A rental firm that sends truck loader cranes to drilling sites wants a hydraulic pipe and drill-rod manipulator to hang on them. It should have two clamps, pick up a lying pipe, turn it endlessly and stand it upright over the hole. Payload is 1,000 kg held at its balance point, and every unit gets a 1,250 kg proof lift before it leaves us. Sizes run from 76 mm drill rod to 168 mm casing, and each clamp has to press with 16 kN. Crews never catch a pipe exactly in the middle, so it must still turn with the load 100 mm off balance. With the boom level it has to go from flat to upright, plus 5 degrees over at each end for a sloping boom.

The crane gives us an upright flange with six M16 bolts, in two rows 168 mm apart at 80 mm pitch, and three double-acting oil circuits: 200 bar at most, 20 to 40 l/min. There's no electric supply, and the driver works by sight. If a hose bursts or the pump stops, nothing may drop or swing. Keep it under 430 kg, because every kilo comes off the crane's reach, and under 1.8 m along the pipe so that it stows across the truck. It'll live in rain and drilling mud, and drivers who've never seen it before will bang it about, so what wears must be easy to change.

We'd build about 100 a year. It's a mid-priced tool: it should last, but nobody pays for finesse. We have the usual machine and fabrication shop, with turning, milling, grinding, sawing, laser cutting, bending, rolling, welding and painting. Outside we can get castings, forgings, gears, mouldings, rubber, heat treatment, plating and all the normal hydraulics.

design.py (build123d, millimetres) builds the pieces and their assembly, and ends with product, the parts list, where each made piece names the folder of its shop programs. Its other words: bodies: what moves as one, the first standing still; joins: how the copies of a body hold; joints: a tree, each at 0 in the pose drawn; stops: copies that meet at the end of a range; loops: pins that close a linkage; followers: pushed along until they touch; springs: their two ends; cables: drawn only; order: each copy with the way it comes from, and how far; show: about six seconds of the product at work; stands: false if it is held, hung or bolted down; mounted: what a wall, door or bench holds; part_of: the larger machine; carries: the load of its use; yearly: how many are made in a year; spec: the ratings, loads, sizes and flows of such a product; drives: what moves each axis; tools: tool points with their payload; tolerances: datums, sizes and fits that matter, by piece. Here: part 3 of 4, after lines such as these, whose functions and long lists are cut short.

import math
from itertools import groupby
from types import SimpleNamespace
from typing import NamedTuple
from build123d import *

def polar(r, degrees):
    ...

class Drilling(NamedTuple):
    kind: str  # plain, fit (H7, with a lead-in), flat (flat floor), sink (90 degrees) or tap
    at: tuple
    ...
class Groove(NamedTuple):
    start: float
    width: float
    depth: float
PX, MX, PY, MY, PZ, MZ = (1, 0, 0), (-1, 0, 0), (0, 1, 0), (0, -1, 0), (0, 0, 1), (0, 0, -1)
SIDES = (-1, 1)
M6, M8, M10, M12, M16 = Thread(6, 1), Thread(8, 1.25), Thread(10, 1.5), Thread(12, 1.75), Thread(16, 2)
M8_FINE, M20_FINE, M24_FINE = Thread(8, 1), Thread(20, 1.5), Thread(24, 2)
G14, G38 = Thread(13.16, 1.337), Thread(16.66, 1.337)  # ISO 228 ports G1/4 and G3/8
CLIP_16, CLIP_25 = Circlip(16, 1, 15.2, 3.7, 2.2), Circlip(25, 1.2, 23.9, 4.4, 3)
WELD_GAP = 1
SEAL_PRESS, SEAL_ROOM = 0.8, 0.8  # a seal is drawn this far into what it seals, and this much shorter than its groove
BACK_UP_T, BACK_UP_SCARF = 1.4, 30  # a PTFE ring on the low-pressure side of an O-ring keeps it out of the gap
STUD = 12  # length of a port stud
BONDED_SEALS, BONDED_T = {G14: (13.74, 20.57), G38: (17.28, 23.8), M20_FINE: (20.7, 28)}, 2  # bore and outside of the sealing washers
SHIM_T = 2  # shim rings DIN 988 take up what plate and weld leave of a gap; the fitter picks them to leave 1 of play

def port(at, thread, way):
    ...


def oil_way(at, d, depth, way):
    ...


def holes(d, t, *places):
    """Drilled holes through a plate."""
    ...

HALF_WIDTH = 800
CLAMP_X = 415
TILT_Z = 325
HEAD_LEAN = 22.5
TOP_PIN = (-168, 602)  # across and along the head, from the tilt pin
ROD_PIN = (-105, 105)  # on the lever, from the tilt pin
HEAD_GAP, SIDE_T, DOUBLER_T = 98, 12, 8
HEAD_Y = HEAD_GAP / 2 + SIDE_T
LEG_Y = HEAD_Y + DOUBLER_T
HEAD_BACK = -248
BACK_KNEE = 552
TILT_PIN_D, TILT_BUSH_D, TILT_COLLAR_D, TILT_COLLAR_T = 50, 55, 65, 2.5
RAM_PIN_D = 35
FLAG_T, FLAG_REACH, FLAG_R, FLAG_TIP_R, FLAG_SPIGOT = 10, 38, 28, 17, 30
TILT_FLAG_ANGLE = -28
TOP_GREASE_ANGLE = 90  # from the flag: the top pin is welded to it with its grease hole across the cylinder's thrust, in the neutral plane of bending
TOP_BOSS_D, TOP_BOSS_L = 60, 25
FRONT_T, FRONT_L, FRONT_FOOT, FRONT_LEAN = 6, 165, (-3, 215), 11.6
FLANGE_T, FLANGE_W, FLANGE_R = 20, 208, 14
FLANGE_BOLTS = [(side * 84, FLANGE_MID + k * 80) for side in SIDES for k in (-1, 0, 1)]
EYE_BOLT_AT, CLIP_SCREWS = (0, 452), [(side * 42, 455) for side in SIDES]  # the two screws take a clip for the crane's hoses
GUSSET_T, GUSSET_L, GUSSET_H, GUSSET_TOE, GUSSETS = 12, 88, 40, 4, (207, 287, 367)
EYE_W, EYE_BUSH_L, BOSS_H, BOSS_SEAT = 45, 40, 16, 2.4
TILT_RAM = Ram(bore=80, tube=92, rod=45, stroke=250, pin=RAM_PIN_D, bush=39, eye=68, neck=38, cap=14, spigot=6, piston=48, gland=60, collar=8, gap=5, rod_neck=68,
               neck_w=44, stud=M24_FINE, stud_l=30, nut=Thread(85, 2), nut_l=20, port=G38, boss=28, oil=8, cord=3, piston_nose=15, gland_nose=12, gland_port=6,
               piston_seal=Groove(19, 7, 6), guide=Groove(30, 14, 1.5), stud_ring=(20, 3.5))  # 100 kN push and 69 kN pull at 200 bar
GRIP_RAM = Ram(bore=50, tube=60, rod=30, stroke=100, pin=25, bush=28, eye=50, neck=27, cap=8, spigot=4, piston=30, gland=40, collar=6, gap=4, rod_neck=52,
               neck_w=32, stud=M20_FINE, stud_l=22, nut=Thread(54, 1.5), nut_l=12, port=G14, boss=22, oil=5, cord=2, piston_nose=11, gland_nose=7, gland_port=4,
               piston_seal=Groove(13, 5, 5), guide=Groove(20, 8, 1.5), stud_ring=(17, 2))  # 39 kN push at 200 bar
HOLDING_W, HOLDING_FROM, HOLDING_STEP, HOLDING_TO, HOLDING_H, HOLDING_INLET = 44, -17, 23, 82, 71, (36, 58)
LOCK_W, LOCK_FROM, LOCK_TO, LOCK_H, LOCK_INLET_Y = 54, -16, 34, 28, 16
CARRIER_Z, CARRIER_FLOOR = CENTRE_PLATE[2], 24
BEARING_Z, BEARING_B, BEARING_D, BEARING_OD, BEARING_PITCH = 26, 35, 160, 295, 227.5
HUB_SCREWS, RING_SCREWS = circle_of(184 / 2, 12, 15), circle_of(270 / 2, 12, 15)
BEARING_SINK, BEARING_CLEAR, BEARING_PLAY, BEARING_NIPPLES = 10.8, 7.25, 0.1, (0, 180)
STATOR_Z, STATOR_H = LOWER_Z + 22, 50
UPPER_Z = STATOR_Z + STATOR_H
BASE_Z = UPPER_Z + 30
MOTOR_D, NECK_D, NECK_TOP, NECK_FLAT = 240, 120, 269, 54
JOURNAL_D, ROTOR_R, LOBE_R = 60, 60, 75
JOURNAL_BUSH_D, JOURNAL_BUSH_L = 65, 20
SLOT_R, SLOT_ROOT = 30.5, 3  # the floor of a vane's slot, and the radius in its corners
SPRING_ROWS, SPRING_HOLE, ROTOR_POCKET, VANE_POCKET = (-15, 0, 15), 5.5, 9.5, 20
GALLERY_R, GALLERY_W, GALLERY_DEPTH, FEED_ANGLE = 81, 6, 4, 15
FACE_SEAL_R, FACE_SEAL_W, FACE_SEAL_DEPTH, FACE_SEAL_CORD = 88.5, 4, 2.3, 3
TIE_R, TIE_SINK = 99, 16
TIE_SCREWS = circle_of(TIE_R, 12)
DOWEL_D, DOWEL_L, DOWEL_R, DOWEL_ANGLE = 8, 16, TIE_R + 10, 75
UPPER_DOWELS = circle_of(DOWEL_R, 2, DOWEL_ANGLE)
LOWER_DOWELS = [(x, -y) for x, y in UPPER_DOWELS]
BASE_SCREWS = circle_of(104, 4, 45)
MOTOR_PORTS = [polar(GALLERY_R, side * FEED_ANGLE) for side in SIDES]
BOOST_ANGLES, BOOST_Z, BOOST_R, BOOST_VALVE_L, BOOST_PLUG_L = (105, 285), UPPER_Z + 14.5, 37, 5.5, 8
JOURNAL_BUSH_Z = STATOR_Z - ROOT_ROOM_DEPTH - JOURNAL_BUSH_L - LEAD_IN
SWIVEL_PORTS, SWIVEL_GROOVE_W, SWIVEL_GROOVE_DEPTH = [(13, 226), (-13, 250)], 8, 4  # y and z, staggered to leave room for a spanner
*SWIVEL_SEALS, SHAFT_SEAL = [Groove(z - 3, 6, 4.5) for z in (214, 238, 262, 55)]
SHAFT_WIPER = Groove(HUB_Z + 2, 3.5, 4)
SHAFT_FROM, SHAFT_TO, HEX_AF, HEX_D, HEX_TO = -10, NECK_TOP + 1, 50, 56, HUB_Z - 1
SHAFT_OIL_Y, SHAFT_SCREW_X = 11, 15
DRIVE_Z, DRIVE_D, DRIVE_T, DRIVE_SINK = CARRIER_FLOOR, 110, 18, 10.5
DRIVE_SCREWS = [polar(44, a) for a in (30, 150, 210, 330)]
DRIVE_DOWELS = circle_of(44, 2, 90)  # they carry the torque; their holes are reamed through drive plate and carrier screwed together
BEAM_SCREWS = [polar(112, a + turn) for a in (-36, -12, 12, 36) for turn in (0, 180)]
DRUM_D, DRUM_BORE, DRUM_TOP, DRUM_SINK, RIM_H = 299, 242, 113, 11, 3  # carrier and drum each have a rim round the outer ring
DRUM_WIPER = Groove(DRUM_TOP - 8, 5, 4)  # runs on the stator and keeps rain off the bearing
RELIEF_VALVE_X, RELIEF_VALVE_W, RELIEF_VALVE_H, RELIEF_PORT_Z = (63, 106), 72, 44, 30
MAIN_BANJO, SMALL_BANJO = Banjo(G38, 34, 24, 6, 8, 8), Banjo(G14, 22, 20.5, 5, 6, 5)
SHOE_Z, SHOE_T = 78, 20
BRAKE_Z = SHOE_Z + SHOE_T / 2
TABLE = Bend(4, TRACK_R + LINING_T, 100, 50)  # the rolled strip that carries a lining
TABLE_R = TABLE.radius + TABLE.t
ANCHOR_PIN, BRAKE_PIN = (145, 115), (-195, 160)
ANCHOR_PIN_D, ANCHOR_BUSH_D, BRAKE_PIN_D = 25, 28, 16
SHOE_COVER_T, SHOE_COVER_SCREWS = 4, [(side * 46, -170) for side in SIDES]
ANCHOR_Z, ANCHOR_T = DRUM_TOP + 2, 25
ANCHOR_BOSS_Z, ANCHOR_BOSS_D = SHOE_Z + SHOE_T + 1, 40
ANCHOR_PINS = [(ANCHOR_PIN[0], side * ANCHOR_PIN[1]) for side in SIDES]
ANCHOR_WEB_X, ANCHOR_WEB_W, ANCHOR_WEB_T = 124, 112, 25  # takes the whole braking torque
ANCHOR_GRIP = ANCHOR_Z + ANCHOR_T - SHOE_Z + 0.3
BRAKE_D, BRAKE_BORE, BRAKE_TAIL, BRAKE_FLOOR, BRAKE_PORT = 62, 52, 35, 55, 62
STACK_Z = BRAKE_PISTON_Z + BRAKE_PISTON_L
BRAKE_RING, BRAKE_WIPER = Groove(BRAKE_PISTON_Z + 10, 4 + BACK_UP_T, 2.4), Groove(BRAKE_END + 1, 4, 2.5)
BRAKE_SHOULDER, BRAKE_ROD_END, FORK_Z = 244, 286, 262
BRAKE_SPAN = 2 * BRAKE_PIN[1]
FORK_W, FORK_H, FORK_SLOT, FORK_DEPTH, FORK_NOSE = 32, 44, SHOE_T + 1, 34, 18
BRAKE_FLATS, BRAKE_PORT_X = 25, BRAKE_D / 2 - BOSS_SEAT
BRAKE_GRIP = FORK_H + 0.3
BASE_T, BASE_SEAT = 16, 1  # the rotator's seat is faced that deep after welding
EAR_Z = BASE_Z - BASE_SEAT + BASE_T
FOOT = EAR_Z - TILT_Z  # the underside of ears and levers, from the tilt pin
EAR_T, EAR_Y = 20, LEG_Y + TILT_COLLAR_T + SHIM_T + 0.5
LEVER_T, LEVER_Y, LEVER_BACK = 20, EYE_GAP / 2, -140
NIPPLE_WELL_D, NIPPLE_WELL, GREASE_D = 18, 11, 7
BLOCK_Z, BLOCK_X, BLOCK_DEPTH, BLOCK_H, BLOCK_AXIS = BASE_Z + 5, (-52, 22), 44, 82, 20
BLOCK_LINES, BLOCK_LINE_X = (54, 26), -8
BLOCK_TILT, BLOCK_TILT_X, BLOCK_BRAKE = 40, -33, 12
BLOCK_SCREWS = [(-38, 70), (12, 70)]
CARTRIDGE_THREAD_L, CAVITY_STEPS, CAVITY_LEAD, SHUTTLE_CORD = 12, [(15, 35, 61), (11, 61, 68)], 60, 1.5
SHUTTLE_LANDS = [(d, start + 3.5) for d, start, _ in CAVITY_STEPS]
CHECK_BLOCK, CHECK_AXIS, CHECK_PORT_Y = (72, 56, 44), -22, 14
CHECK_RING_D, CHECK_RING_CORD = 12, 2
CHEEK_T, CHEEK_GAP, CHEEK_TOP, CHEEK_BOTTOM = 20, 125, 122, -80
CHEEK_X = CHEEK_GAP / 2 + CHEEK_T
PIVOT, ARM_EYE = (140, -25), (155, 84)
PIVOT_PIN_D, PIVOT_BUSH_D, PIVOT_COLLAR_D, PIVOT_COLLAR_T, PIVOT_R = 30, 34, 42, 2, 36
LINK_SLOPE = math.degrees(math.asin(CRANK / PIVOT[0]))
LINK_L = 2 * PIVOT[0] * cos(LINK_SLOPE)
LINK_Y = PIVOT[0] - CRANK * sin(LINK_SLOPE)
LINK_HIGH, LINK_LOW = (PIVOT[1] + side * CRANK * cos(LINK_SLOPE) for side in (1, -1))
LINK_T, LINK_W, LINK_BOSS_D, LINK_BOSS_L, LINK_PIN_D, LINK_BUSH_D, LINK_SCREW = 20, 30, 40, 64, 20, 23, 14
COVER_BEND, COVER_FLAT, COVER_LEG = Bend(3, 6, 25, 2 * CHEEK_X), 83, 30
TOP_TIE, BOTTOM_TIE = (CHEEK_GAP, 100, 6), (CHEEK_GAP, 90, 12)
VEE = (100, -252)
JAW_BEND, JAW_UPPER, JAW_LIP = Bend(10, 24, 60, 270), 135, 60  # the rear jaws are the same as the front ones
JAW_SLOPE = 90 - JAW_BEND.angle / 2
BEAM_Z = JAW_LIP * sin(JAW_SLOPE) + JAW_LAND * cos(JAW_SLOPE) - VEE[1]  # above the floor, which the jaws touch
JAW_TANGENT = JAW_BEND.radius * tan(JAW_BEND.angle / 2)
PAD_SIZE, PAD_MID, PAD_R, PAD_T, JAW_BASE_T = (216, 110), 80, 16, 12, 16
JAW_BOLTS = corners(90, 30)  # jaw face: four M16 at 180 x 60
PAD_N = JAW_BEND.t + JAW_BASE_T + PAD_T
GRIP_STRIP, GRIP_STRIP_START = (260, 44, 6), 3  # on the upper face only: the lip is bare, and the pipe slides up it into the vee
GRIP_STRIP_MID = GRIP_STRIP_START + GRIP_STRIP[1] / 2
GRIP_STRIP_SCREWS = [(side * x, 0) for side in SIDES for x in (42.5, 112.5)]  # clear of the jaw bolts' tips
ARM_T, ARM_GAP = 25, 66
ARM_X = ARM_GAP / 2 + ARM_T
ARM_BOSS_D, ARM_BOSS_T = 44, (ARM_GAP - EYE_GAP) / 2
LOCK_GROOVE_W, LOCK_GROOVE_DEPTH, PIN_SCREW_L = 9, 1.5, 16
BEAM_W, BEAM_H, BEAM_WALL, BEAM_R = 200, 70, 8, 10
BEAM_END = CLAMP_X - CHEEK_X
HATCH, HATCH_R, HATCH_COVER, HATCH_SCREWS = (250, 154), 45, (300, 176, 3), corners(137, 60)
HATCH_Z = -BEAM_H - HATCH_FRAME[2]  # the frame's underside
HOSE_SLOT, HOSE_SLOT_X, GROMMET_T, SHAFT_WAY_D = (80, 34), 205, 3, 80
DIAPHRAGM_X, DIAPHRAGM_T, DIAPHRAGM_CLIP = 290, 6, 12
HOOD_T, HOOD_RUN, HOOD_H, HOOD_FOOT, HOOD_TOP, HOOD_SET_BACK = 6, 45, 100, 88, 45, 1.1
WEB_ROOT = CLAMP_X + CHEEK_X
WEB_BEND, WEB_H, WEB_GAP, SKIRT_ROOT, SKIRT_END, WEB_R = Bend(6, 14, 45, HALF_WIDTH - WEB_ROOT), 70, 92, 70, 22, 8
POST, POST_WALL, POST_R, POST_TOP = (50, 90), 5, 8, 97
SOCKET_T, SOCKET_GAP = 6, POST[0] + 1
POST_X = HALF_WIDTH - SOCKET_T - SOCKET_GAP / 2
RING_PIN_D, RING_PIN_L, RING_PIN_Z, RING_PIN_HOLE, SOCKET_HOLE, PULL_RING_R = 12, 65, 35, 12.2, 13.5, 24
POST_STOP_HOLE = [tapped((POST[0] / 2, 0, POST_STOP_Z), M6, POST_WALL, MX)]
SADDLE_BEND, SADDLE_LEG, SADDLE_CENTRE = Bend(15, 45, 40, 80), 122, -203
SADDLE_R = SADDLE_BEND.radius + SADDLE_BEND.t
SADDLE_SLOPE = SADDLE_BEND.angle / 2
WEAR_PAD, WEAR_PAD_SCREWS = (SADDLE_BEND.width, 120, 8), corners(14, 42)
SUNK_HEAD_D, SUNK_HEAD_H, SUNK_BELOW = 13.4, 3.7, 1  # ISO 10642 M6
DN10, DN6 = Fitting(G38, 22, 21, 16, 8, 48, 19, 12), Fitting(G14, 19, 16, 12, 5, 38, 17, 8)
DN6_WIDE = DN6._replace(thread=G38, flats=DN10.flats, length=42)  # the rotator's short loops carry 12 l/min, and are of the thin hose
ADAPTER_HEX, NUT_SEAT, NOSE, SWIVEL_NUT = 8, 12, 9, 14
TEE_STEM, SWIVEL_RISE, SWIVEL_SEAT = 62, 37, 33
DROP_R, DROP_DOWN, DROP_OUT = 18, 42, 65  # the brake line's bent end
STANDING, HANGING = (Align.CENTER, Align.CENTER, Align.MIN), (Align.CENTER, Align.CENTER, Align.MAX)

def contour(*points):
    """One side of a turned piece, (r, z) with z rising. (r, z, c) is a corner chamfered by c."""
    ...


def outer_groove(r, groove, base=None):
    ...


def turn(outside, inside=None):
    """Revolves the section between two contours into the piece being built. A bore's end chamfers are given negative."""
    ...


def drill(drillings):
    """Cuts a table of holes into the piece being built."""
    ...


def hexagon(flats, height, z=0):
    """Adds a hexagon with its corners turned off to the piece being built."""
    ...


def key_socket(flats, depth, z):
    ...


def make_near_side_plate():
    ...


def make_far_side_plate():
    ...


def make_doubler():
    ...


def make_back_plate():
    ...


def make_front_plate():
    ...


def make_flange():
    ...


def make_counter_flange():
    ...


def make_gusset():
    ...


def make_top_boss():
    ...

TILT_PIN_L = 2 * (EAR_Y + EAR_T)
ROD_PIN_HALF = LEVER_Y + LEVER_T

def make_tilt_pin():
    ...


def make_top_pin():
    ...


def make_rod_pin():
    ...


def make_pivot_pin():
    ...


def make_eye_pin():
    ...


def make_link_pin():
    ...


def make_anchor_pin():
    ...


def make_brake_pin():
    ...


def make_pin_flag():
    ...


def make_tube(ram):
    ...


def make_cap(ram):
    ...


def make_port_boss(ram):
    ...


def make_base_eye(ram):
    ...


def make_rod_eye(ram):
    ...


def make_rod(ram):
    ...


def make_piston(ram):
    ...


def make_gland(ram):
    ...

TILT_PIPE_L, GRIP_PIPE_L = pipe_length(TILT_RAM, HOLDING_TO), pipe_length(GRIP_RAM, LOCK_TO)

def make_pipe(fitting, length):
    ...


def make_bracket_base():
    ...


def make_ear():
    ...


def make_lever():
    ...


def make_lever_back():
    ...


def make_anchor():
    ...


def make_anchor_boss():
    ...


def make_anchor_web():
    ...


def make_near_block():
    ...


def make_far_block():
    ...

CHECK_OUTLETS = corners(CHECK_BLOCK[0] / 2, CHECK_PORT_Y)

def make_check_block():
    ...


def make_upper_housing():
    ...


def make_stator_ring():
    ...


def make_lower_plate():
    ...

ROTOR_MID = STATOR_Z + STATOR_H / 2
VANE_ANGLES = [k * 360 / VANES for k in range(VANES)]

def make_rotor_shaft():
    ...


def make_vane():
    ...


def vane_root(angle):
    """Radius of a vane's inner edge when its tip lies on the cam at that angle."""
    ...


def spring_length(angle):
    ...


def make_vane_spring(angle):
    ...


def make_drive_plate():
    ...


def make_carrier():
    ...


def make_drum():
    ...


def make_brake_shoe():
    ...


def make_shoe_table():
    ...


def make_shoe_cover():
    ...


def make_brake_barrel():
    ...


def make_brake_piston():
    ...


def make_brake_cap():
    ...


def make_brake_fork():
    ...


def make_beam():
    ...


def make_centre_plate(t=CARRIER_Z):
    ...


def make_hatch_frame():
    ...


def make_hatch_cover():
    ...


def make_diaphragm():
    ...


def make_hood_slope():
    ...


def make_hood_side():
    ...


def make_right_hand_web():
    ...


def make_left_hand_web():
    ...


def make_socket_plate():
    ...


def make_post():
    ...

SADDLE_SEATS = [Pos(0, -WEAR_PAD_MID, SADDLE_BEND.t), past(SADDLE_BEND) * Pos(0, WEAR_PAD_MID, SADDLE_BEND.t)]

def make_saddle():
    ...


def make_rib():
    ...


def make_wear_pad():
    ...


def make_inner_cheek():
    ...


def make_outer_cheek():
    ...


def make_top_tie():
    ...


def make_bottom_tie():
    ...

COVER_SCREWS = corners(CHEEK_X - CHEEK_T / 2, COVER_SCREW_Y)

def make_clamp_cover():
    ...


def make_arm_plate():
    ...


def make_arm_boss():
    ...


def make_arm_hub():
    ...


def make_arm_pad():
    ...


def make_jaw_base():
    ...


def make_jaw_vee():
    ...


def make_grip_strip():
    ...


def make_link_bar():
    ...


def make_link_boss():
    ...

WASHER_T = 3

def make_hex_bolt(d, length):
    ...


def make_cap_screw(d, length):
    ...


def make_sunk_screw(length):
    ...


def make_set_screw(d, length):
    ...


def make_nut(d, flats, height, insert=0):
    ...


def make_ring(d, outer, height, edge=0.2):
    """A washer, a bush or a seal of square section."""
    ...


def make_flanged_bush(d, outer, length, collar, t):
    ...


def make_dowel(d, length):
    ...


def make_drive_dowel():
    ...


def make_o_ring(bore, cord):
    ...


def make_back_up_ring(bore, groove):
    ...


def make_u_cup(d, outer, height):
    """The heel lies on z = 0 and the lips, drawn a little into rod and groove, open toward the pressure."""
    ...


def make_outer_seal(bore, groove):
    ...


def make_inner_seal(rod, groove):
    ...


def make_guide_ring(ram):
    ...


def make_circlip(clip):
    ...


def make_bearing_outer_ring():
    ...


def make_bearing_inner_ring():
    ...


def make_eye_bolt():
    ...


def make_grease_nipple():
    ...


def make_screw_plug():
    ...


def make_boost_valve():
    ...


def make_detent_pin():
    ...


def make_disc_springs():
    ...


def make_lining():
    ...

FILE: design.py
def make_grommet():
    length, width = HOSE_SLOT
    with BuildPart() as grommet:
        with BuildSketch():
            SlotOverall(length, width)
        extrude(amount=BEAM_WALL)
        with BuildSketch(Plane.XY.offset(BEAM_WALL), Plane.XY.offset(-GROMMET_T)):
            SlotOverall(length + 2 * GROMMET_T, width + 2 * GROMMET_T)
        extrude(amount=GROMMET_T)
        with BuildSketch(Plane.XY.offset(-GROMMET_T)):
            SlotOverall(length - 2 * GROMMET_T, width - 2 * GROMMET_T)
        extrude(amount=BEAM_WALL + 2 * GROMMET_T, mode=Mode.SUBTRACT)
    return grommet.part


def banjo_reach(banjo):
    """From the port's face to the underside of the bolt's head."""
    return banjo.grip + 2 * BONDED_T


def make_banjo_bolt(banjo):
    d, reach = banjo.thread.d, banjo_reach(banjo)
    with BuildPart() as bolt:
        turn(contour((d / 2, -reach - STUD, 0.9), (d / 2, 0), (banjo.head / 2, 0), (banjo.head / 2, banjo.head_h, 0.7)))
        key_socket(banjo.key, banjo.head_h - 1, banjo.head_h)
        drill([oil_way((0, 0, -reach - STUD), banjo.bore, STUD + reach / 2 + banjo.bore / 2, PZ), oil_way((d, 0, -reach / 2), 0.75 * banjo.bore, 2 * d, MX)])
    return bolt.part


def make_bonded_seal(thread):
    # Its rubber lip is drawn pressed flat, in one with its steel ring
    return make_ring(*BONDED_SEALS[thread], BONDED_T)


def banjo_eyes(banjo, height, *places):
    """The holes for banjo bolts in a valve of that height, sunk to the bolt's grip."""
    sunk = [Drilling("flat", (x, y, height), banjo.head + 1.5, height - banjo.grip) for x, y in places if height > banjo.grip]
    return holes(banjo.thread.d + 0.34, height, *places) + sunk


HOLDING_PORTS = [*[port((HOLDING_INLET[0], side * HOLDING_W / 2, HOLDING_INLET[1]), G38, (0, -side, 0)) for side in SIDES], port((HOLDING_TO, 0, DN10.rise - BONDED_T), G38, MX)]
LOCK_PORTS = [*[port((LOCK_FROM, side * LOCK_INLET_Y, DN6.rise - BONDED_T), G14, PX) for side in SIDES], port((LOCK_TO, 0, DN6.rise - BONDED_T), G14, MX)]
RELIEF_PORTS = [port((RELIEF_VALVE_X[1], y, RELIEF_PORT_Z), G38, MX) for _, y in MOTOR_PORTS]


def adjusters(*planes):
    """Adds the hexagon heads of a valve's cartridges to the piece being built."""
    with BuildPart(mode=Mode.PRIVATE) as head:
        hexagon(17, 12)
    with Locations(*planes):
        add(head.part)


def make_holding_valve():
    with BuildPart() as valve:
        with BuildSketch(Plane.XZ):
            Polygon((HOLDING_FROM, 0), (HOLDING_TO, 0), (HOLDING_TO, HOLDING_H), (HOLDING_STEP, HOLDING_H), (HOLDING_STEP, MAIN_BANJO.grip), (HOLDING_FROM, MAIN_BANJO.grip), align=None)
        extrude(amount=HOLDING_W / 2, both=True)
        adjusters(*[Plane((HOLDING_TO, side * HOLDING_W / 4, HOLDING_H - 22), PZ, PX) for side in SIDES])
        drill(HOLDING_PORTS + banjo_eyes(MAIN_BANJO, MAIN_BANJO.grip, (0, 0)))
    return valve.part


def make_non_return_valve():
    with BuildPart() as valve:
        with Locations(((LOCK_FROM + LOCK_TO) / 2, 0)):
            Box(LOCK_TO - LOCK_FROM, LOCK_W, LOCK_H, align=STANDING)
        drill(LOCK_PORTS + banjo_eyes(SMALL_BANJO, LOCK_H, (0, 0)))
    return valve.part


def make_relief_valve():
    middle = sum(RELIEF_VALVE_X) / 2
    with BuildPart() as valve:
        with Locations((middle, 0)):
            Box(RELIEF_VALVE_X[1] - RELIEF_VALVE_X[0], RELIEF_VALVE_W, RELIEF_VALVE_H, align=STANDING)
        adjusters(*[Plane((middle, side * RELIEF_VALVE_W / 2, RELIEF_PORT_Z), PX, (0, side, 0)) for side in SIDES])
        drill(RELIEF_PORTS + banjo_eyes(MAIN_BANJO, RELIEF_VALVE_H, *MOTOR_PORTS))
    return valve.part


def make_shuttle_valve():
    """A screw-in valve with two lands, one at its tip and one between the lines; each has an O-ring. z = 0 is the block's top."""
    neck, lands = 4.5, []
    for d, depth in SHUTTLE_LANDS[::-1]:
        r, groove = d / 2 - 0.05, Groove(-depth - 1, 2, 0.8 * SHUTTLE_CORD)
        lands += [(neck, -depth - 2.5), (r, -depth - 2.5), *outer_groove(r, groove, d / 2), (r, 2.5 - depth), (neck, 2.5 - depth)]
    with BuildPart() as valve:
        turn(contour(*lands, (neck, -CARTRIDGE_THREAD_L), (M20_FINE.d / 2, -CARTRIDGE_THREAD_L, 1), (M20_FINE.d / 2, BONDED_T)))
        hexagon(27, 10, BONDED_T)
    return valve.part


def stud(fitting, height):
    """Adds a port stud with its hexagon, and a neck up to that height, to the piece being built."""
    r = fitting.thread.d / 2
    turn(contour((r, -STUD, 0.9), (r, height, 0.9)))
    hexagon(fitting.flats, ADAPTER_HEX)


def branch(fitting, rise, seat):
    """Adds a forged corner with a threaded nose along x, and the oil way through both."""
    side = fitting.thread.d + 2
    with Locations((0, 0, rise)):
        Box(side, side, side)
    with Locations(Plane((0, 0, rise), z_dir=PX)):
        Cylinder(fitting.thread.d / 2, seat + NOSE, align=STANDING)
    drill([oil_way((0, 0, -STUD), fitting.bore, STUD + rise + fitting.bore / 2 + 1, PZ), oil_way((seat + NOSE, 0, rise), fitting.bore - 1, seat + NOSE, MX)])


def make_adapter(fitting):
    with BuildPart() as adapter:
        stud(fitting, NUT_SEAT + NOSE)
        drill([oil_way((0, 0, -STUD), fitting.bore, STUD + NUT_SEAT + NOSE, PZ)])
    return adapter.part


def make_elbow(fitting):
    with BuildPart() as elbow:
        stud(fitting, fitting.rise)
        branch(fitting, fitting.rise, NUT_SEAT)
    return elbow.part


def make_test_tee():
    with BuildPart() as tee:
        stud(DN10, TEE_STEM)
        with Locations(Plane((0, 0, TEE_STEM), z_dir=MX)):
            Cylinder(6, 20, align=STANDING)  # the test point's cap
        branch(DN10, TEE_STEM, NUT_SEAT)
    return tee.part


def swivel_nut(fitting):
    hexagon(fitting.flats, SWIVEL_NUT)
    drill([Drilling("plain", (0, 0, 0), fitting.thread.d, NOSE, PZ)])


def make_swivel_elbow():
    with BuildPart() as elbow:
        Cylinder(G38.d / 2 + 0.5, SWIVEL_RISE, align=STANDING)
        swivel_nut(DN10)
        branch(DN10, SWIVEL_RISE, SWIVEL_SEAT)
    return elbow.part


def ferrule(fitting):
    """The crimped sleeve with its mouth on z = 0."""
    back = SWIVEL_NUT + 3 - fitting.length
    with BuildPart(mode=Mode.PRIVATE) as sleeve:
        turn(contour((fitting.bore / 2 + 2, back - 3), (fitting.bore / 2 + 2, back), (fitting.ferrule / 2, back, 1.5), (fitting.ferrule / 2, 0, 0.5)), contour((fitting.bore / 2, back - 3), (fitting.bore / 2, 0)))
    return sleeve.part


def make_hose_end(fitting):
    with BuildPart() as end:
        swivel_nut(fitting)
        add(Pos(0, 0, fitting.length) * ferrule(fitting))
        drill([oil_way((0, 0, 0), fitting.bore, SWIVEL_NUT, PZ)])
    return end.part


def make_bent_hose_end():
    with BuildPart() as end:
        swivel_nut(DN6)
        with BuildLine(Plane.XZ) as path:
            FilletPolyline((0, SWIVEL_NUT), (0, DROP_DOWN), (DROP_OUT + SWIVEL_NUT - DN6.length, DROP_DOWN), radius=DROP_R)
        with BuildSketch(Plane.XY.offset(SWIVEL_NUT)):
            Circle(DN6.bore / 2 + 2)
            Circle(DN6.bore / 2, mode=Mode.SUBTRACT)
        sweep(path=path.line)
        add(Plane((DROP_OUT, 0, DROP_DOWN), z_dir=PX) * ferrule(DN6))
        drill([oil_way((0, 0, 0), DN6.bore, SWIVEL_NUT, PZ)])
    return end.part


def make_pipe_nut(fitting):
    # Its cutting ring is drawn in one with it, and the pipe ends on the fitting's nose
    with BuildPart() as nut:
        swivel_nut(fitting)
        drill(holes(fitting.pipe, SWIVEL_NUT, (0, 0)))
    return nut.part


def make_blanking_cap():
    with BuildPart() as cap:
        swivel_nut(DN10)
    return cap.part


# ================================================================ places

def at(point, way=PZ, x=None):
    """A place whose z points that way."""
    return Location(Plane(origin=point, x_dir=x, z_dir=way))


def lift(frames, z, then=Location()):
    return [frame * Pos(0, 0, z) * then for frame in frames]


def spread(frames, points, z=0, then=Location()):
    return [frame * Pos(x, y, z) * then for frame in frames for x, y in points]


def ends_of(frames, z):
    """Both ends of a pin, each facing out."""
    return [frame * turn * Pos(0, 0, z) for frame in frames for turn in (Location(), FLIP)]


def across(frame, y, t):
    """A plate of the side view on each side, with its inner face y from the middle; the near one first."""
    return [frame * Pos(0, -y) * SIDE_VIEW, frame * Pos(0, y + t) * SIDE_VIEW]


def abreast(frames, x, t):
    """A plate of the end view on each side, with its inner face x from the middle; the left one first."""
    return [frame * Pos(offset, 0) * END_VIEW for frame in frames for offset in (-x - t, x)]


SIDE_VIEW, END_VIEW, FLIP, ABOUT = Plane.XZ.location, Plane.YZ.location, Rot(180, 0, 0), Rot(0, 0, 180)
BEAM = Pos(0, 0, BEAM_Z)
TILT = BEAM * Pos(0, 0, TILT_Z)
HEAD = TILT * Rot(0, HEAD_LEAN, 0)
ENDS = [BEAM * ABOUT, BEAM]
CLAMPS = [BEAM * Pos(side * CLAMP_X, 0) for side in SIDES]
ARMS = [clamp * turn for clamp in CLAMPS for turn in (Location(), ABOUT)]  # left front, left rear, right front, right rear

# Head
FLANGE_FACE = HEAD * Pos(HEAD_BACK - FLANGE_T, 0) * END_VIEW
SIDE_PLATES = across(HEAD, HEAD_GAP / 2, SIDE_T)
GUSSET_PLACES = [HEAD * Pos(HEAD_BACK, side * HEAD_Y, w) * turn * Pos(0, 0, -GUSSET_T / 2) for side, turn in zip(SIDES, (FLIP, Location())) for w in GUSSETS]
TOP_PIN_PLACE = HEAD * at((TOP_PIN[0], -HEAD_Y, TOP_PIN[1]), PY, MZ)
TILT_PIN_PLACE = TILT * Pos(0, TILT_PIN_L / 2) * SIDE_VIEW
ROD_PIN_PLACE = TILT * Pos(ROD_PIN[0], 0, ROD_PIN[1]) * SIDE_VIEW
FLAGS = [TOP_PIN_PLACE * Pos(0, 0, 2 * HEAD_Y), TILT_PIN_PLACE * Pos(0, 0, TILT_PIN_L) * Rot(0, 0, TILT_FLAG_ANGLE)]


def o_ring_places(frames, groove):
    """Of an O-ring, and of its back-up ring at the groove's far wall."""
    room = groove.width - BACK_UP_T
    return lift(frames, groove.start + room / 2), lift(frames, groove.start + room)


def ram_places(ram, frames, length):
    """Where the pieces of a cylinder lie when its pins are that far apart."""
    shoulder = length - ram.rod_neck - ram.rod_l
    glands, pistons = lift(frames, ram.gland_z), lift(frames, shoulder - ram.piston)
    o_rings, back_ups = o_ring_places(glands, ram.o_ring)
    return SimpleNamespace(
        frames=frames, length=length, glands=glands, pistons=pistons, rods=lift(frames, shoulder), stud_rings=lift(frames, shoulder - ram.stud.pitch),
        caps=lift(frames, ram.neck), tubes=lift(frames, ram.tube_z),
        base_eyes=lift(frames, 0, at((0, -EYE_W / 2, 0), PY, PZ)), rod_eyes=lift(frames, length, at((0, -EYE_W / 2, 0), PY, MZ)),
        bushes=[frame * at((0, -EYE_BUSH_L / 2, z), PY) for frame in frames for z in (0, length)],
        bosses=[frame * at((ram.boss_x, 0, z), PX, PZ) for frame in frames for z in ram.ports],
        piston_seals=lift(pistons, ram.piston_seal.start + SEAL_ROOM / 2), guides=lift(pistons, ram.guide.start + SEAL_ROOM / 2), o_rings=o_rings, back_ups=back_ups,
        rod_seals=lift(glands, ram.rod_seal.start + ram.rod_seal.width, FLIP), wipers=lift(glands, ram.wiper.start + SEAL_ROOM / 2))


TOP_PIN_AT = (HEAD * Pos(TOP_PIN[0], 0, TOP_PIN[1])).position
TILT_STRUT = ROD_PIN_PLACE.position - TOP_PIN_AT
TILTER = ram_places(TILT_RAM, [at(TOP_PIN_AT, TILT_STRUT, TILT_STRUT.cross(Vector(PY)))], TILT_STRUT.length)
GRIPPERS = ram_places(GRIP_RAM, [clamp * at((0, *ARM_EYE), MY, MZ) for clamp in CLAMPS], 2 * ARM_EYE[0])
TILT_PORTS, GRIP_PORTS = lift(TILTER.bosses, BOSS_H), lift(GRIPPERS.bosses, BOSS_H)  # piston side, rod side
HOLDING_VALVE_PLACE = TILT_PORTS[0] * Pos(0, 0, BONDED_T)
LOCKS = lift(GRIP_PORTS[::2], BONDED_T)

# Rotator, brake and valve blocks
ROTOR_RAYS = [BEAM * Rot(0, 0, angle) * Pos(0, 0, ROTOR_MID) for angle in VANE_ANGLES]
SPRING_SEATS = {angle: [ray * at((SLOT_R - ROTOR_POCKET, 0, z), PX) for ray, a in zip(ROTOR_RAYS, VANE_ANGLES) if round(spring_length(a), 2) == round(spring_length(angle), 2) for z in SPRING_ROWS] for angle in VANE_ANGLES[:3]}
SHOES = [BEAM * Pos(0, 0, SHOE_Z), BEAM * Pos(0, 0, SHOE_Z + SHOE_T) * FLIP]
TABLES = lift(SHOES, SHOE_T / 2, Rot(0, 0, -90 - TABLE.angle / 2) * at((TABLE_R, 0, 0), MX, PZ))
SHOE_COVERS = lift(ENDS[::-1], SHOE_Z + SHOE_T)
BRAKE = BEAM * at((*BRAKE_PIN, BRAKE_Z), MY, MX)

[BRAKE_O_RING], [BRAKE_BACK_UP] = o_ring_places([BRAKE], BRAKE_RING)
BRAKE_BOSS = BRAKE * at((BRAKE_PORT_X, 0, BRAKE_PORT), PX, PZ)
BRAKE_PINS = [BEAM * Pos(BRAKE_PIN[0], side * BRAKE_PIN[1], BRAKE_Z + FORK_H / 2) * FLIP for side in SIDES]
ANCHOR_PIN_PLACES = spread([BEAM], ANCHOR_PINS, ANCHOR_Z + ANCHOR_T, FLIP)
BLOCKS = [BEAM * Pos(0, side * (EAR_Y + EAR_T), BLOCK_Z) for side in SIDES]
BOOST_PLUGS = [BEAM * Rot(0, 0, a) * at((MOTOR_D / 2 - 0.5, 0, BOOST_Z), PX) for a in BOOST_ANGLES]
RELIEF = BEAM * Pos(0, 0, BASE_Z + BONDED_T)
MAIN_BANJOS = [*spread([BEAM], MOTOR_PORTS, BASE_Z), TILT_PORTS[0]]
SHAFT_MOUTHS = spread([BEAM], [(0, side * SHAFT_OIL_Y) for side in SIDES], SHAFT_TO)  # each grip passage is shut by a plug on a bonded seal
CHECK = BEAM * Pos(0, 0, SHAFT_FROM)

# Beam, feet and clamps
FEET = [BEAM * Pos(side * POST_X, 0) for side in SIDES]
SOCKETS = [end * Pos(POST_X, 0) for end in ENDS]
SADDLES = lift(FEET, SADDLE_CENTRE, Rot(180 - SADDLE_SLOPE, 0, 0) * Pos(0, 0, -SADDLE_R))
WEAR_PADS = [saddle * seat for saddle in SADDLES for seat in SADDLE_SEATS]
WEB_MID = (WEB_ROOT + HALF_WIDTH) / 2
HOOD_SIDES = [place for end in ENDS for place in (end * at((BEAM_END, -HOOD_FOOT, 0), (0, -HOOD_H, HOOD_FOOT - HOOD_TOP), MX) * Pos(0, 0, HOOD_T) * FLIP,
                                                  end * at((BEAM_END, HOOD_FOOT, 0), (0, HOOD_H, HOOD_FOOT - HOOD_TOP), MX))]
CHEEKS = abreast(CLAMPS, CHEEK_GAP / 2, CHEEK_T)
COVERS = lift(CLAMPS, CHEEK_TOP + COVER_BEND.t, FLIP)
PIVOTS = spread(ARMS, [(0, -PIVOT[0])], PIVOT[1], END_VIEW)
EYES = spread(ARMS, [(0, -ARM_EYE[0])], ARM_EYE[1], END_VIEW)
JAWS = spread(ARMS, [(0, -VEE[0])], VEE[1], Rot(JAW_SLOPE, 0, 0))
PADS = spread(JAWS, [(0, PAD_MID)])
VEES = spread(JAWS, [(0, JAW_TANGENT)], JAW_BEND.t, FLIP)
GRIP_STRIPS = spread(VEES, [(0, -GRIP_STRIP_MID)], JAW_BEND.t)
PIN_SCREWS = [*[pivot * at((PIVOT_PIN_D / 2 - LOCK_GROOVE_DEPTH + PIN_SCREW_L, 0, side * (CHEEK_X - CHEEK_T / 2)), PX) for pivot in lift(PIVOTS, 0, ABOUT) for side in SIDES],
              *[ROD_PIN_PLACE * at((LOCK_GROOVE_DEPTH - RAM_PIN_D / 2 - PIN_SCREW_L, 0, side * (ROD_PIN_HALF - LEVER_T / 2)), MX) for side in SIDES]]
LINKS = [clamp * Pos(0, 0, PIVOT[1]) * END_VIEW * Rot(0, 0, -LINK_SLOPE) for clamp in CLAMPS]
LINK_ENDS = [link * turn * Pos(LINK_L / 2, 0) for link in LINKS for turn in (ABOUT, Location())]
NIPPLES = [TOP_PIN_PLACE * Pos(0, 0, NIPPLE_WELL) * FLIP, *ends_of([TILT_PIN_PLACE * Pos(0, 0, (TILT_PIN_L + FLAG_T) / 2)], (TILT_PIN_L + FLAG_T) / 2 - NIPPLE_WELL),
           ROD_PIN_PLACE * Pos(0, 0, ROD_PIN_HALF - NIPPLE_WELL), *lift(PIVOTS, CHEEK_X - NIPPLE_WELL),
           *[BEAM * Rot(0, 0, a) * at((BEARING_OD / 2, 0, BEARING_Z + BEARING_B / 2), PX) for a in BEARING_NIPPLES]]

# Fittings: ports first, then the noses that take the hose ends
LINE_INLETS = [block * at((BLOCK_LINE_X, side * BLOCK_DEPTH, z), (0, side, 0), PX) for block, side in zip(BLOCKS, SIDES) for z in BLOCK_LINES]
TILT_INLETS = [block * at((BLOCK_TILT_X, side * BLOCK_DEPTH, BLOCK_TILT), (0, side, 0), PX) for block, side in zip(BLOCKS, SIDES)]
ROTATE_INLETS, GRIP_INLETS = LINE_INLETS[:2], LINE_INLETS[2:]
BLOCK_OUTLETS = [block * at((BLOCK_X[1], side * BLOCK_AXIS, z), PX, PY) for block, side in zip(BLOCKS, SIDES) for z in BLOCK_LINES]
RELIEF_INLETS = [RELIEF * at(hole.at, PX, PY) for hole in RELIEF_PORTS]
SWIVEL_INLETS = [BEAM * at((NECK_FLAT, y, z), PX, PY) for y, z in SWIVEL_PORTS[::-1]]
VALVE_OUTLET = HOLDING_VALVE_PLACE * at(HOLDING_PORTS[2].at, PX, PY)
MAIN_PORTS = [*BLOCK_OUTLETS, *RELIEF_INLETS, *SWIVEL_INLETS]
MAIN_ELBOWS = [*[block * at((BLOCK_X[0], side * BLOCK_AXIS, BLOCK_TILT), MX, PZ) for block, side in zip(BLOCKS, SIDES)], TILT_PORTS[1] * ABOUT]
TEES = [HOLDING_VALVE_PLACE * at(hole.at, (0, side, 0), MZ) for hole, side in zip(HOLDING_PORTS, SIDES)]
SWIVEL_ELBOWS = [tee * at((NUT_SEAT, 0, TEE_STEM), PX, (0, -side, 0)) for tee, side in zip(TEES, SIDES)]
CHECK_PORTS = [CHECK * at((x, y, CHECK_AXIS), (x, 0, 0), PY) for x, y in CHECK_OUTLETS]
LOCK_INLETS = [lock * at(hole.at, MX, PZ) for lock in LOCKS for hole in LOCK_PORTS[:2]]  # closing line, opening line
LOCK_OUTLETS = [lock * at(LOCK_PORTS[2].at, PX, PZ) for lock in LOCKS]
SMALL_ELBOWS = [*lift(GRIP_PORTS[1::2], 0, ABOUT), BRAKE_BOSS * Pos(0, 0, BOSS_H), BLOCKS[0] * at((BLOCK_X[0], -BLOCK_AXIS, BLOCK_BRAKE), MX, MZ)]
*BLOCK_NOSES, TILT_ROD_NOSE = [elbow * at((NUT_SEAT, 0, DN10.rise), PX, PZ) for elbow in MAIN_ELBOWS]
*GRIP_ROD_NOSES, BRAKE_NOSE, DROP_NOSE = [elbow * at((NUT_SEAT, 0, DN6.rise), PX, PZ) for elbow in SMALL_ELBOWS]
ROTATOR_NOSES = lift(MAIN_PORTS, NUT_SEAT)
MAIN_NOSES = [*BLOCK_NOSES, *[elbow * at((SWIVEL_SEAT, 0, SWIVEL_RISE), PX, PZ) for elbow in SWIVEL_ELBOWS]]
SMALL_NOSES = [*lift([*CHECK_PORTS, *LOCK_INLETS], NUT_SEAT), BRAKE_NOSE]
SHUTTLE = BLOCKS[0] * Pos(BLOCK_LINE_X, -BLOCK_AXIS, BLOCK_H)


def banjo_seals(banjo, ports):
    """One under the valve and one under the bolt's head, at each port."""
    return [place * Pos(0, 0, z) for place in ports for z in (0, BONDED_T + banjo.grip)]


if __name__ == "__main__":
    assembly = Compound(children=[
        BEAM * make_beam(),  # Beam-1
        BEAM * make_centre_plate(),  # Centre plate-1
        *(spread(ENDS, [(DIAPHRAGM_X, 0)], -(BEAM_H + WELD_GAP) / 2, END_VIEW) * make_diaphragm()),  # Diaphragm
        *(spread(ENDS, [(BEAM_END - HOOD_RUN, 0)], 0, at((0, 0, 0), (-HOOD_H, 0, HOOD_RUN), MY)) * make_hood_slope()),  # Hood slope
        *(HOOD_SIDES * make_hood_side()),  # Hood side
        *(spread(ENDS, [(WEB_MID, -WEB_GAP / 2)], 0, at((0, 0, 0), MY, MX)) * make_right_hand_web()),  # Right-hand web
        *(spread(ENDS, [(WEB_MID, WEB_GAP / 2)], 0, at((0, 0, 0), PY, PX)) * make_left_hand_web()),  # Left-hand web
        *(abreast(SOCKETS, SOCKET_GAP / 2, SOCKET_T) * make_socket_plate()),  # Socket plate
        BEAM * Pos(0, 0, HATCH_Z) * make_hatch_frame(),  # Hatch frame-1
        BEAM * Pos(0, 0, HATCH_Z - HATCH_COVER[2]) * make_hatch_cover(),  # Hatch cover-1
        *(spread([BEAM], HATCH_SCREWS, HATCH_Z - HATCH_COVER[2], FLIP) * make_hex_bolt(6, 12)),  # Hatch bolt
        *(spread([BEAM], [(side * HOSE_SLOT_X, BEAM_W / 2) for side in SIDES], -BEAM_H / 2, SIDE_VIEW) * make_grommet()),  # Hose grommet
        *(FEET * make_post()),  # Post
        *(SADDLES * make_saddle()),  # Saddle
        *(spread(FEET, [(POST[0] / 2, 0)], 0, END_VIEW) * make_rib()),  # Rib
        *(WEAR_PADS * make_wear_pad()),  # Wear pad
        *(spread(WEAR_PADS, WEAR_PAD_SCREWS, WEAR_PAD[2] - SUNK_BELOW) * make_sunk_screw(20)),  # Wear pad screw
        *([socket * at((-SOCKET_GAP / 2 - SOCKET_T, 0, RING_PIN_Z), MX, PZ) for socket in SOCKETS] * make_detent_pin()),  # Detent pin
        *([foot * at(POST_STOP_HOLE[0].at, PX) for foot in FEET] * make_cap_screw(6, 10)),  # Post stop screw

        *(CHEEKS[1:3] * make_inner_cheek()),  # Inner cheek
        *(CHEEKS[::3] * make_outer_cheek()),  # Outer cheek
        *(lift(CLAMPS, CHEEK_TOP - TOP_TIE[2]) * make_top_tie()),  # Top tie
        *(lift(CLAMPS, CHEEK_BOTTOM) * make_bottom_tie()),  # Bottom tie
        *(COVERS * make_clamp_cover()),  # Clamp cover
        *(spread(COVERS, COVER_SCREWS, 0, FLIP) * make_hex_bolt(8, 16)),  # Clamp cover bolt
        *(PIVOTS * make_pivot_pin()),  # Pivot pin
        *(PIN_SCREWS * make_set_screw(8, PIN_SCREW_L)),  # Pin set screw
        *(abreast(ARMS, ARM_GAP / 2, ARM_T) * make_arm_plate()),  # Arm plate
        *(PIVOTS * make_arm_hub()),  # Arm hub
        *(ends_of(EYES, ARM_GAP / 2 - ARM_BOSS_T) * make_arm_boss()),  # Arm boss
        *(lift(PADS, PAD_N - PAD_T) * make_arm_pad()),  # Arm pad
        *(ends_of(PIVOTS, ARM_X) * make_flanged_bush(PIVOT_PIN_D, PIVOT_BUSH_D, 26, PIVOT_COLLAR_D, PIVOT_COLLAR_T)),  # Pivot bush
        *(ends_of(PIVOTS, ARM_X + PIVOT_COLLAR_T) * make_ring(PIVOT_PIN_D, 42, SHIM_T)),  # Pivot shim
        *(ends_of([arm * Pos(0, -LINK_Y, z) * END_VIEW for arm, z in zip(ARMS, (LINK_HIGH, LINK_LOW) * 2)], ARM_GAP / 2) * make_ring(LINK_PIN_D, LINK_BUSH_D, ARM_T)),  # Link bush
        *(EYES * make_eye_pin()),  # Eye pin
        *(spread(ARMS, [(side * (ARM_X - ARM_T / 2), -ARM_EYE[0]) for side in SIDES], ARM_EYE[1] + GRIP_RAM.pin / 2 - LOCK_GROOVE_DEPTH + 12) * make_set_screw(8, 12)),  # Eye pin set screw
        *(lift(PADS, JAW_BEND.t) * make_jaw_base()),  # Jaw base
        *(VEES * make_jaw_vee()),  # Jaw vee
        *(GRIP_STRIPS * make_grip_strip()),  # Grip strip
        *(spread(GRIP_STRIPS, GRIP_STRIP_SCREWS, GRIP_STRIP[2] - SUNK_BELOW) * make_sunk_screw(12)),  # Grip strip screw
        *(spread(PADS, JAW_BOLTS, PAD_N) * make_ring(17, 30, WASHER_T)),  # Jaw washer
        *(spread(PADS, JAW_BOLTS, PAD_N + WASHER_T) * make_hex_bolt(16, 35)),  # Jaw bolt
        *(lift(LINKS, -LINK_T / 2) * make_link_bar()),  # Link bar
        *(lift(LINK_ENDS, -LINK_BOSS_L / 2) * make_link_boss()),  # Link boss
        *(LINK_ENDS * make_link_pin()),  # Link pin
        *([end * at((LINK_PIN_D / 2 - LOCK_GROOVE_DEPTH + 12, 0, LINK_SCREW - LINK_BOSS_L / 2), PX) for end in LINK_ENDS] * make_hex_bolt(8, 12)),  # Link pin bolt

        *(GRIPPERS.tubes * make_tube(GRIP_RAM)),  # Grip tube
        *(GRIPPERS.caps * make_cap(GRIP_RAM)),  # Grip cap
        *([*GRIPPERS.bosses, BRAKE_BOSS] * make_port_boss(GRIP_RAM)),  # Grip port boss
        *(GRIPPERS.base_eyes * make_base_eye(GRIP_RAM)),  # Grip base eye
        *(GRIPPERS.glands * make_gland(GRIP_RAM)),  # Grip gland
        *(GRIPPERS.rods * make_rod(GRIP_RAM)),  # Grip rod
        *(GRIPPERS.pistons * make_piston(GRIP_RAM)),  # Grip piston
        *(GRIPPERS.stud_rings * make_o_ring(*GRIP_RAM.stud_ring)),  # Grip stud O-ring
        *(GRIPPERS.rod_eyes * make_rod_eye(GRIP_RAM)),  # Grip rod eye
        *(GRIPPERS.bushes * make_ring(GRIP_RAM.pin, GRIP_RAM.bush, EYE_BUSH_L)),  # Grip eye bush
        *(GRIPPERS.piston_seals * make_outer_seal(GRIP_RAM.bore, GRIP_RAM.piston_seal)),  # Grip piston seal
        *(GRIPPERS.guides * make_guide_ring(GRIP_RAM)),  # Grip guide ring
        *(GRIPPERS.o_rings * make_o_ring(47, GRIP_RAM.cord)),  # Grip gland O-ring
        *(GRIPPERS.back_ups * make_back_up_ring(GRIP_RAM.bore, GRIP_RAM.o_ring)),  # Grip back-up ring
        *(GRIPPERS.rod_seals * make_u_cup(GRIP_RAM.rod, GRIP_RAM.rod + 2 * GRIP_RAM.rod_seal.depth, 7)),  # Grip rod seal
        *(GRIPPERS.wipers * make_inner_seal(GRIP_RAM.rod, GRIP_RAM.wiper)),  # Grip wiper
        *(LOCKS * make_non_return_valve()),  # Non-return valve
        *(lift(GRIP_PORTS[::2], banjo_reach(SMALL_BANJO)) * make_banjo_bolt(SMALL_BANJO)),  # Small banjo bolt
        *([*banjo_seals(SMALL_BANJO, GRIP_PORTS[::2]), *SHAFT_MOUTHS] * make_bonded_seal(G14)),  # Small bonded seal
        *(lift(GRIP_ROD_NOSES, NOSE) * make_pipe(DN6, GRIP_PIPE_L)),  # Grip pipe

        BEAM * make_carrier(),  # Beam carrier-1
        BEAM * make_drum(),  # Drum-1
        BEAM * Pos(0, 0, DRUM_WIPER.start + SEAL_ROOM / 2) * make_inner_seal(MOTOR_D, DRUM_WIPER),  # Drum wiper-1
        BEAM * make_drive_plate(),  # Drive plate-1
        BEAM * make_rotor_shaft(),  # Rotor shaft-1
        *([ray * Pos(vane_root(angle), 0) for ray, angle in zip(ROTOR_RAYS, VANE_ANGLES)] * make_vane()),  # Vane
        *(SPRING_SEATS[0] * make_vane_spring(0)),  # Vane spring A
        *(SPRING_SEATS[45] * make_vane_spring(45)),  # Vane spring B
        *(SPRING_SEATS[90] * make_vane_spring(90)),  # Vane spring C
        *(lift(SHAFT_MOUTHS, BONDED_T) * make_screw_plug()),  # Shaft plug
        *(spread([BEAM], DRIVE_SCREWS, DRIVE_Z + DRIVE_T - DRIVE_SINK) * make_cap_screw(10, 20)),  # Drive screw
        *(spread([BEAM], DRIVE_DOWELS, CARRIER_Z + 1) * make_drive_dowel()),  # Drive dowel
        BEAM * Pos(0, 0, BEARING_Z) * make_bearing_inner_ring(),  # Bearing inner ring-1
        *(spread([BEAM], HUB_SCREWS, BEARING_Z + BEARING_SINK, FLIP) * make_cap_screw(10, 35)),  # Hub screw
        *(spread([BEAM], BEAM_SCREWS, -BEAM_WALL, FLIP) * make_cap_screw(12, 30)),  # Beam screw
        CHECK * make_check_block(),  # Check block-1
        *(spread([CHECK], [(0, side * SHAFT_OIL_Y) for side in SIDES], -0.375 * CHECK_RING_CORD) * make_o_ring(CHECK_RING_D, CHECK_RING_CORD)),  # Check block O-ring
        *(spread([CHECK], [(side * SHAFT_SCREW_X, 0) for side in SIDES], -CHECK_BLOCK[2], FLIP) * make_cap_screw(8, 60)),  # Check block screw

        BEAM * Pos(0, 0, BEARING_Z) * make_bearing_outer_ring(),  # Bearing outer ring-1
        *(spread([BEAM], RING_SCREWS, DRUM_TOP - DRUM_SINK) * make_cap_screw(10, 90)),  # Ring screw
        BEAM * make_lower_plate(),  # Lower plate-1
        BEAM * Pos(0, 0, JOURNAL_BUSH_Z) * make_ring(JOURNAL_D, JOURNAL_BUSH_D, JOURNAL_BUSH_L),  # Journal bush-1
        BEAM * make_stator_ring(),  # Stator ring-1
        BEAM * make_upper_housing(),  # Upper housing-1
        *([BEAM * at((*polar(GALLERY_R, a), UPPER_Z + 0.5), MZ) for a in BOOST_ANGLES] * make_boost_valve()),  # Vane check valve
        *(BOOST_PLUGS * make_set_screw(M8_FINE.d, BOOST_PLUG_L)),  # Housing plug
        *(spread([BEAM], TIE_SCREWS, BASE_Z - TIE_SINK) * make_cap_screw(12, 80)),  # Tie screw
        *((spread([BEAM], LOWER_DOWELS, STATOR_Z - DOWEL_L / 2 - 0.5) + spread([BEAM], UPPER_DOWELS, UPPER_Z - DOWEL_L / 2 + 0.5)) * make_dowel(DOWEL_D, DOWEL_L)),  # Stator dowel
        *([BEAM * Pos(0, 0, z - FACE_SEAL_DEPTH / 2) for z in (UPPER_Z, STATOR_Z)] * make_o_ring(2 * FACE_SEAL_R - FACE_SEAL_CORD, FACE_SEAL_CORD)),  # Stator O-ring
        *([BEAM * Pos(0, 0, groove.start + SEAL_ROOM / 2) for groove in (*SWIVEL_SEALS, SHAFT_SEAL)] * make_inner_seal(JOURNAL_D, SHAFT_SEAL)),  # Rotary seal
        BEAM * Pos(0, 0, SHAFT_WIPER.start + SEAL_ROOM / 2) * make_inner_seal(JOURNAL_D, SHAFT_WIPER),  # Shaft wiper-1
        RELIEF * make_relief_valve(),  # Relief valve-1
        *(lift(MAIN_BANJOS, banjo_reach(MAIN_BANJO)) * make_banjo_bolt(MAIN_BANJO)),  # Banjo bolt
        *(banjo_seals(MAIN_BANJO, MAIN_BANJOS) * make_bonded_seal(G38)),  # Main bonded seal

        BEAM * Pos(0, 0, BASE_Z - BASE_SEAT) * make_bracket_base(),  # Bracket base-1
        *(spread([BEAM], BASE_SCREWS, EAR_Z) * make_hex_bolt(16, 40)),  # Bracket bolt
        *(across(TILT, EAR_Y, EAR_T) * make_ear()),  # Ear
        *(across(TILT, LEVER_Y, LEVER_T) * make_lever()),  # Lever
        TILT * Pos(LEVER_BACK, 0, FOOT) * END_VIEW * make_lever_back(),  # Lever back-1
        BEAM * Pos(0, 0, ANCHOR_Z) * make_anchor(),  # Brake anchor-1
        BEAM * Pos(ANCHOR_WEB_X, 0, ANCHOR_Z + ANCHOR_T) * END_VIEW * make_anchor_web(),  # Anchor web-1
        *(spread([BEAM], ANCHOR_PINS, ANCHOR_BOSS_Z) * make_anchor_boss()),  # Anchor boss
        TILT_PIN_PLACE * make_tilt_pin(),  # Tilt pin-1
        ROD_PIN_PLACE * make_rod_pin(),  # Rod pin-1
        *(FLAGS * make_pin_flag()),  # Pin flag
        *(spread(FLAGS, [(FLAG_REACH, 0)], FLAG_T) * make_hex_bolt(10, 20)),  # Flag bolt
        *(NIPPLES * make_grease_nipple()),  # Grease nipple
        BLOCKS[0] * make_near_block(),  # Near valve block-1
        BLOCKS[1] * make_far_block(),  # Far valve block-1
        *([block * at((x, side * BLOCK_DEPTH, z), (0, side, 0)) for block, side in zip(BLOCKS, SIDES) for x, z in BLOCK_SCREWS] * make_cap_screw(8, 60)),  # Valve block screw
        SHUTTLE * make_shuttle_valve(),  # Shuttle valve-1
        SHUTTLE * make_bonded_seal(M20_FINE),  # Shuttle bonded seal-1
        SHUTTLE * Pos(0, 0, -SHUTTLE_LANDS[0][1]) * make_o_ring(12.5, SHUTTLE_CORD),  # Shuttle upper O-ring-1
        SHUTTLE * Pos(0, 0, -SHUTTLE_LANDS[1][1]) * make_o_ring(8.5, SHUTTLE_CORD),  # Shuttle lower O-ring-1

        *(SHOES * make_brake_shoe()),  # Brake shoe
        *(TABLES * make_shoe_table()),  # Shoe table
        *(SHOES * make_lining()),  # Brake lining
        *(SHOE_COVERS * make_shoe_cover()),  # Shoe cover
        *(spread(SHOE_COVERS, SHOE_COVER_SCREWS, SHOE_COVER_T) * make_hex_bolt(8, 16)),  # Shoe cover bolt
        *(spread([BEAM], ANCHOR_PINS, SHOE_Z) * make_ring(ANCHOR_PIN_D, ANCHOR_BUSH_D, SHOE_T)),  # Shoe bush
        *(ANCHOR_PIN_PLACES * make_anchor_pin()),  # Anchor pin
        *(lift(ANCHOR_PIN_PLACES, ANCHOR_GRIP) * make_circlip(CLIP_25)),  # Anchor circlip
        BRAKE * make_brake_barrel(),  # Brake barrel-1
        BRAKE * make_brake_piston(),  # Brake piston-1
        BRAKE_O_RING * make_o_ring(47, 3),  # Brake O-ring-1
        BRAKE_BACK_UP * make_back_up_ring(BRAKE_BORE, BRAKE_RING),  # Brake back-up ring-1
        BRAKE * Pos(0, 0, STACK_Z) * make_disc_springs(),  # Disc springs-1
        BRAKE * make_brake_cap(),  # Brake cap-1
        BRAKE * Pos(0, 0, BRAKE_WIPER.start + SEAL_ROOM / 2) * make_inner_seal(M20_FINE.d, BRAKE_WIPER),  # Brake wiper-1
        BRAKE * Pos(0, 0, FORK_Z - 10) * make_nut(M20_FINE.d, 30, 10),  # Brake lock nut-1
        BRAKE * Pos(0, 0, BRAKE_SPAN) * FLIP * make_brake_fork(),  # Brake fork-1
        *(BRAKE_PINS * make_brake_pin()),  # Brake pin
        *(lift(BRAKE_PINS, BRAKE_GRIP) * make_circlip(CLIP_16)),  # Brake circlip

        *(TILTER.tubes * make_tube(TILT_RAM)),  # Tilt tube
        *(TILTER.caps * make_cap(TILT_RAM)),  # Tilt cap
        *(TILTER.bosses * make_port_boss(TILT_RAM)),  # Tilt port boss
        *(TILTER.base_eyes * make_base_eye(TILT_RAM)),  # Tilt base eye
        *(TILTER.glands * make_gland(TILT_RAM)),  # Tilt gland
        *(TILTER.rods * make_rod(TILT_RAM)),  # Tilt rod
        *(TILTER.pistons * make_piston(TILT_RAM)),  # Tilt piston
        *(TILTER.stud_rings * make_o_ring(*TILT_RAM.stud_ring)),  # Tilt stud O-ring
        *(TILTER.rod_eyes * make_rod_eye(TILT_RAM)),  # Tilt rod eye
        *(TILTER.bushes * make_ring(TILT_RAM.pin, TILT_RAM.bush, EYE_BUSH_L)),  # Tilt eye bush
        *(TILTER.piston_seals * make_outer_seal(TILT_RAM.bore, TILT_RAM.piston_seal)),  # Tilt piston seal
        *(TILTER.guides * make_guide_ring(TILT_RAM)),  # Tilt guide ring
        *(TILTER.o_rings * make_o_ring(75, TILT_RAM.cord)),  # Tilt gland O-ring
        *(TILTER.back_ups * make_back_up_ring(TILT_RAM.bore, TILT_RAM.o_ring)),  # Tilt back-up ring
        *(TILTER.rod_seals * make_u_cup(TILT_RAM.rod, TILT_RAM.rod + 2 * TILT_RAM.rod_seal.depth, 7)),  # Tilt rod seal
        *(TILTER.wipers * make_inner_seal(TILT_RAM.rod, TILT_RAM.wiper)),  # Tilt wiper
        HOLDING_VALVE_PLACE * make_holding_valve(),  # Counterbalance valve-1
        TILT_ROD_NOSE * Pos(0, 0, NOSE) * make_pipe(DN10, TILT_PIPE_L),  # Tilt pipe-1

        SIDE_PLATES[0] * make_near_side_plate(),  # Near side plate-1
        SIDE_PLATES[1] * make_far_side_plate(),  # Far side plate-1
        *(across(HEAD, HEAD_Y, DOUBLER_T) * make_doubler()),  # Doubler
        *(ends_of([TOP_PIN_PLACE * Pos(0, 0, HEAD_Y) * FLIP], HEAD_GAP / 2 - TOP_BOSS_L) * make_top_boss()),  # Top boss
        HEAD * Pos(HEAD_BACK, 0, BACK_KNEE) * END_VIEW * make_back_plate(),  # Back plate-1
        HEAD * Pos(FRONT_FOOT[0], 0, FRONT_FOOT[1]) * Rot(0, -FRONT_LEAN, 0) * END_VIEW * make_front_plate(),  # Front plate-1
        FLANGE_FACE * make_flange(),  # Flange-1
        *(GUSSET_PLACES * make_gusset()),  # Gusset
        *(ends_of([TILT * SIDE_VIEW], LEG_Y) * make_flanged_bush(TILT_PIN_D, TILT_BUSH_D, SIDE_T + DOUBLER_T + TILT_COLLAR_T, TILT_COLLAR_D, TILT_COLLAR_T)),  # Tilt bush

        *(ends_of([TILT * SIDE_VIEW], LEG_Y + TILT_COLLAR_T) * make_ring(TILT_PIN_D, 62, SHIM_T)),  # Tilt shim
        TOP_PIN_PLACE * Rot(0, 0, TOP_GREASE_ANGLE) * make_top_pin(),  # Top pin-1
        FLANGE_FACE * Pos(0, 0, -FLANGE_T) * make_counter_flange(),  # Counter flange-1
        *(spread([FLANGE_FACE], FLANGE_BOLTS, FLANGE_T + WASHER_T) * make_hex_bolt(16, 70)),  # Flange bolt
        *((spread([FLANGE_FACE], FLANGE_BOLTS, -FLANGE_T, FLIP) + spread([FLANGE_FACE], FLANGE_BOLTS, FLANGE_T)) * make_ring(17, 30, WASHER_T)),  # Flange washer
        *(spread([FLANGE_FACE], FLANGE_BOLTS, -FLANGE_T - WASHER_T, FLIP) * make_nut(M16.d, 24, 14.8, 4.8)),  # Flange nut
        FLANGE_FACE * at((*EYE_BOLT_AT, 0), MZ, PY) * make_eye_bolt(),  # Eye bolt-1
        *(spread([FLANGE_FACE], CLIP_SCREWS, 0, FLIP) * make_hex_bolt(8, 16)),  # Hose clip bolt

        *([*MAIN_PORTS, *ROTATE_INLETS, VALVE_OUTLET] * make_adapter(DN10)),  # Main adapter
        *([*TILT_INLETS, *GRIP_INLETS] * make_adapter(DN10._replace(bore=4))),  # Flow regulator
        *(lift([*LINE_INLETS, *TILT_INLETS], NUT_SEAT) * make_blanking_cap()),  # Blanking cap
        *(MAIN_ELBOWS * make_elbow(DN10)),  # Main elbow
        *(TEES * make_test_tee()),  # Test tee
        *(SWIVEL_ELBOWS * make_swivel_elbow()),  # Swivel elbow
        *(MAIN_NOSES * make_hose_end(DN10)),  # Main hose end
        *(ROTATOR_NOSES * make_hose_end(DN6_WIDE)),  # Rotator hose end
        *([TILT_ROD_NOSE, VALVE_OUTLET * Pos(0, 0, NUT_SEAT)] * make_pipe_nut(DN10)),  # Main pipe nut
        *([*CHECK_PORTS, *LOCK_INLETS, *LOCK_OUTLETS] * make_adapter(DN6)),  # Small adapter
        *(SMALL_ELBOWS * make_elbow(DN6)),  # Small elbow
        *(SMALL_NOSES * make_hose_end(DN6)),  # Small hose end
        *([*GRIP_ROD_NOSES, *lift(LOCK_OUTLETS, NUT_SEAT)] * make_pipe_nut(DN6)),  # Small pipe nut
        DROP_NOSE * make_bent_hose_end(),  # Bent hose end-1
    ])


# ================================================================ product: pieces

ORANGE, PLATE, ALLOY, IRON = "#e2640f paint", "structural steel S355", "alloy steel 42CrMo4", "ductile iron"
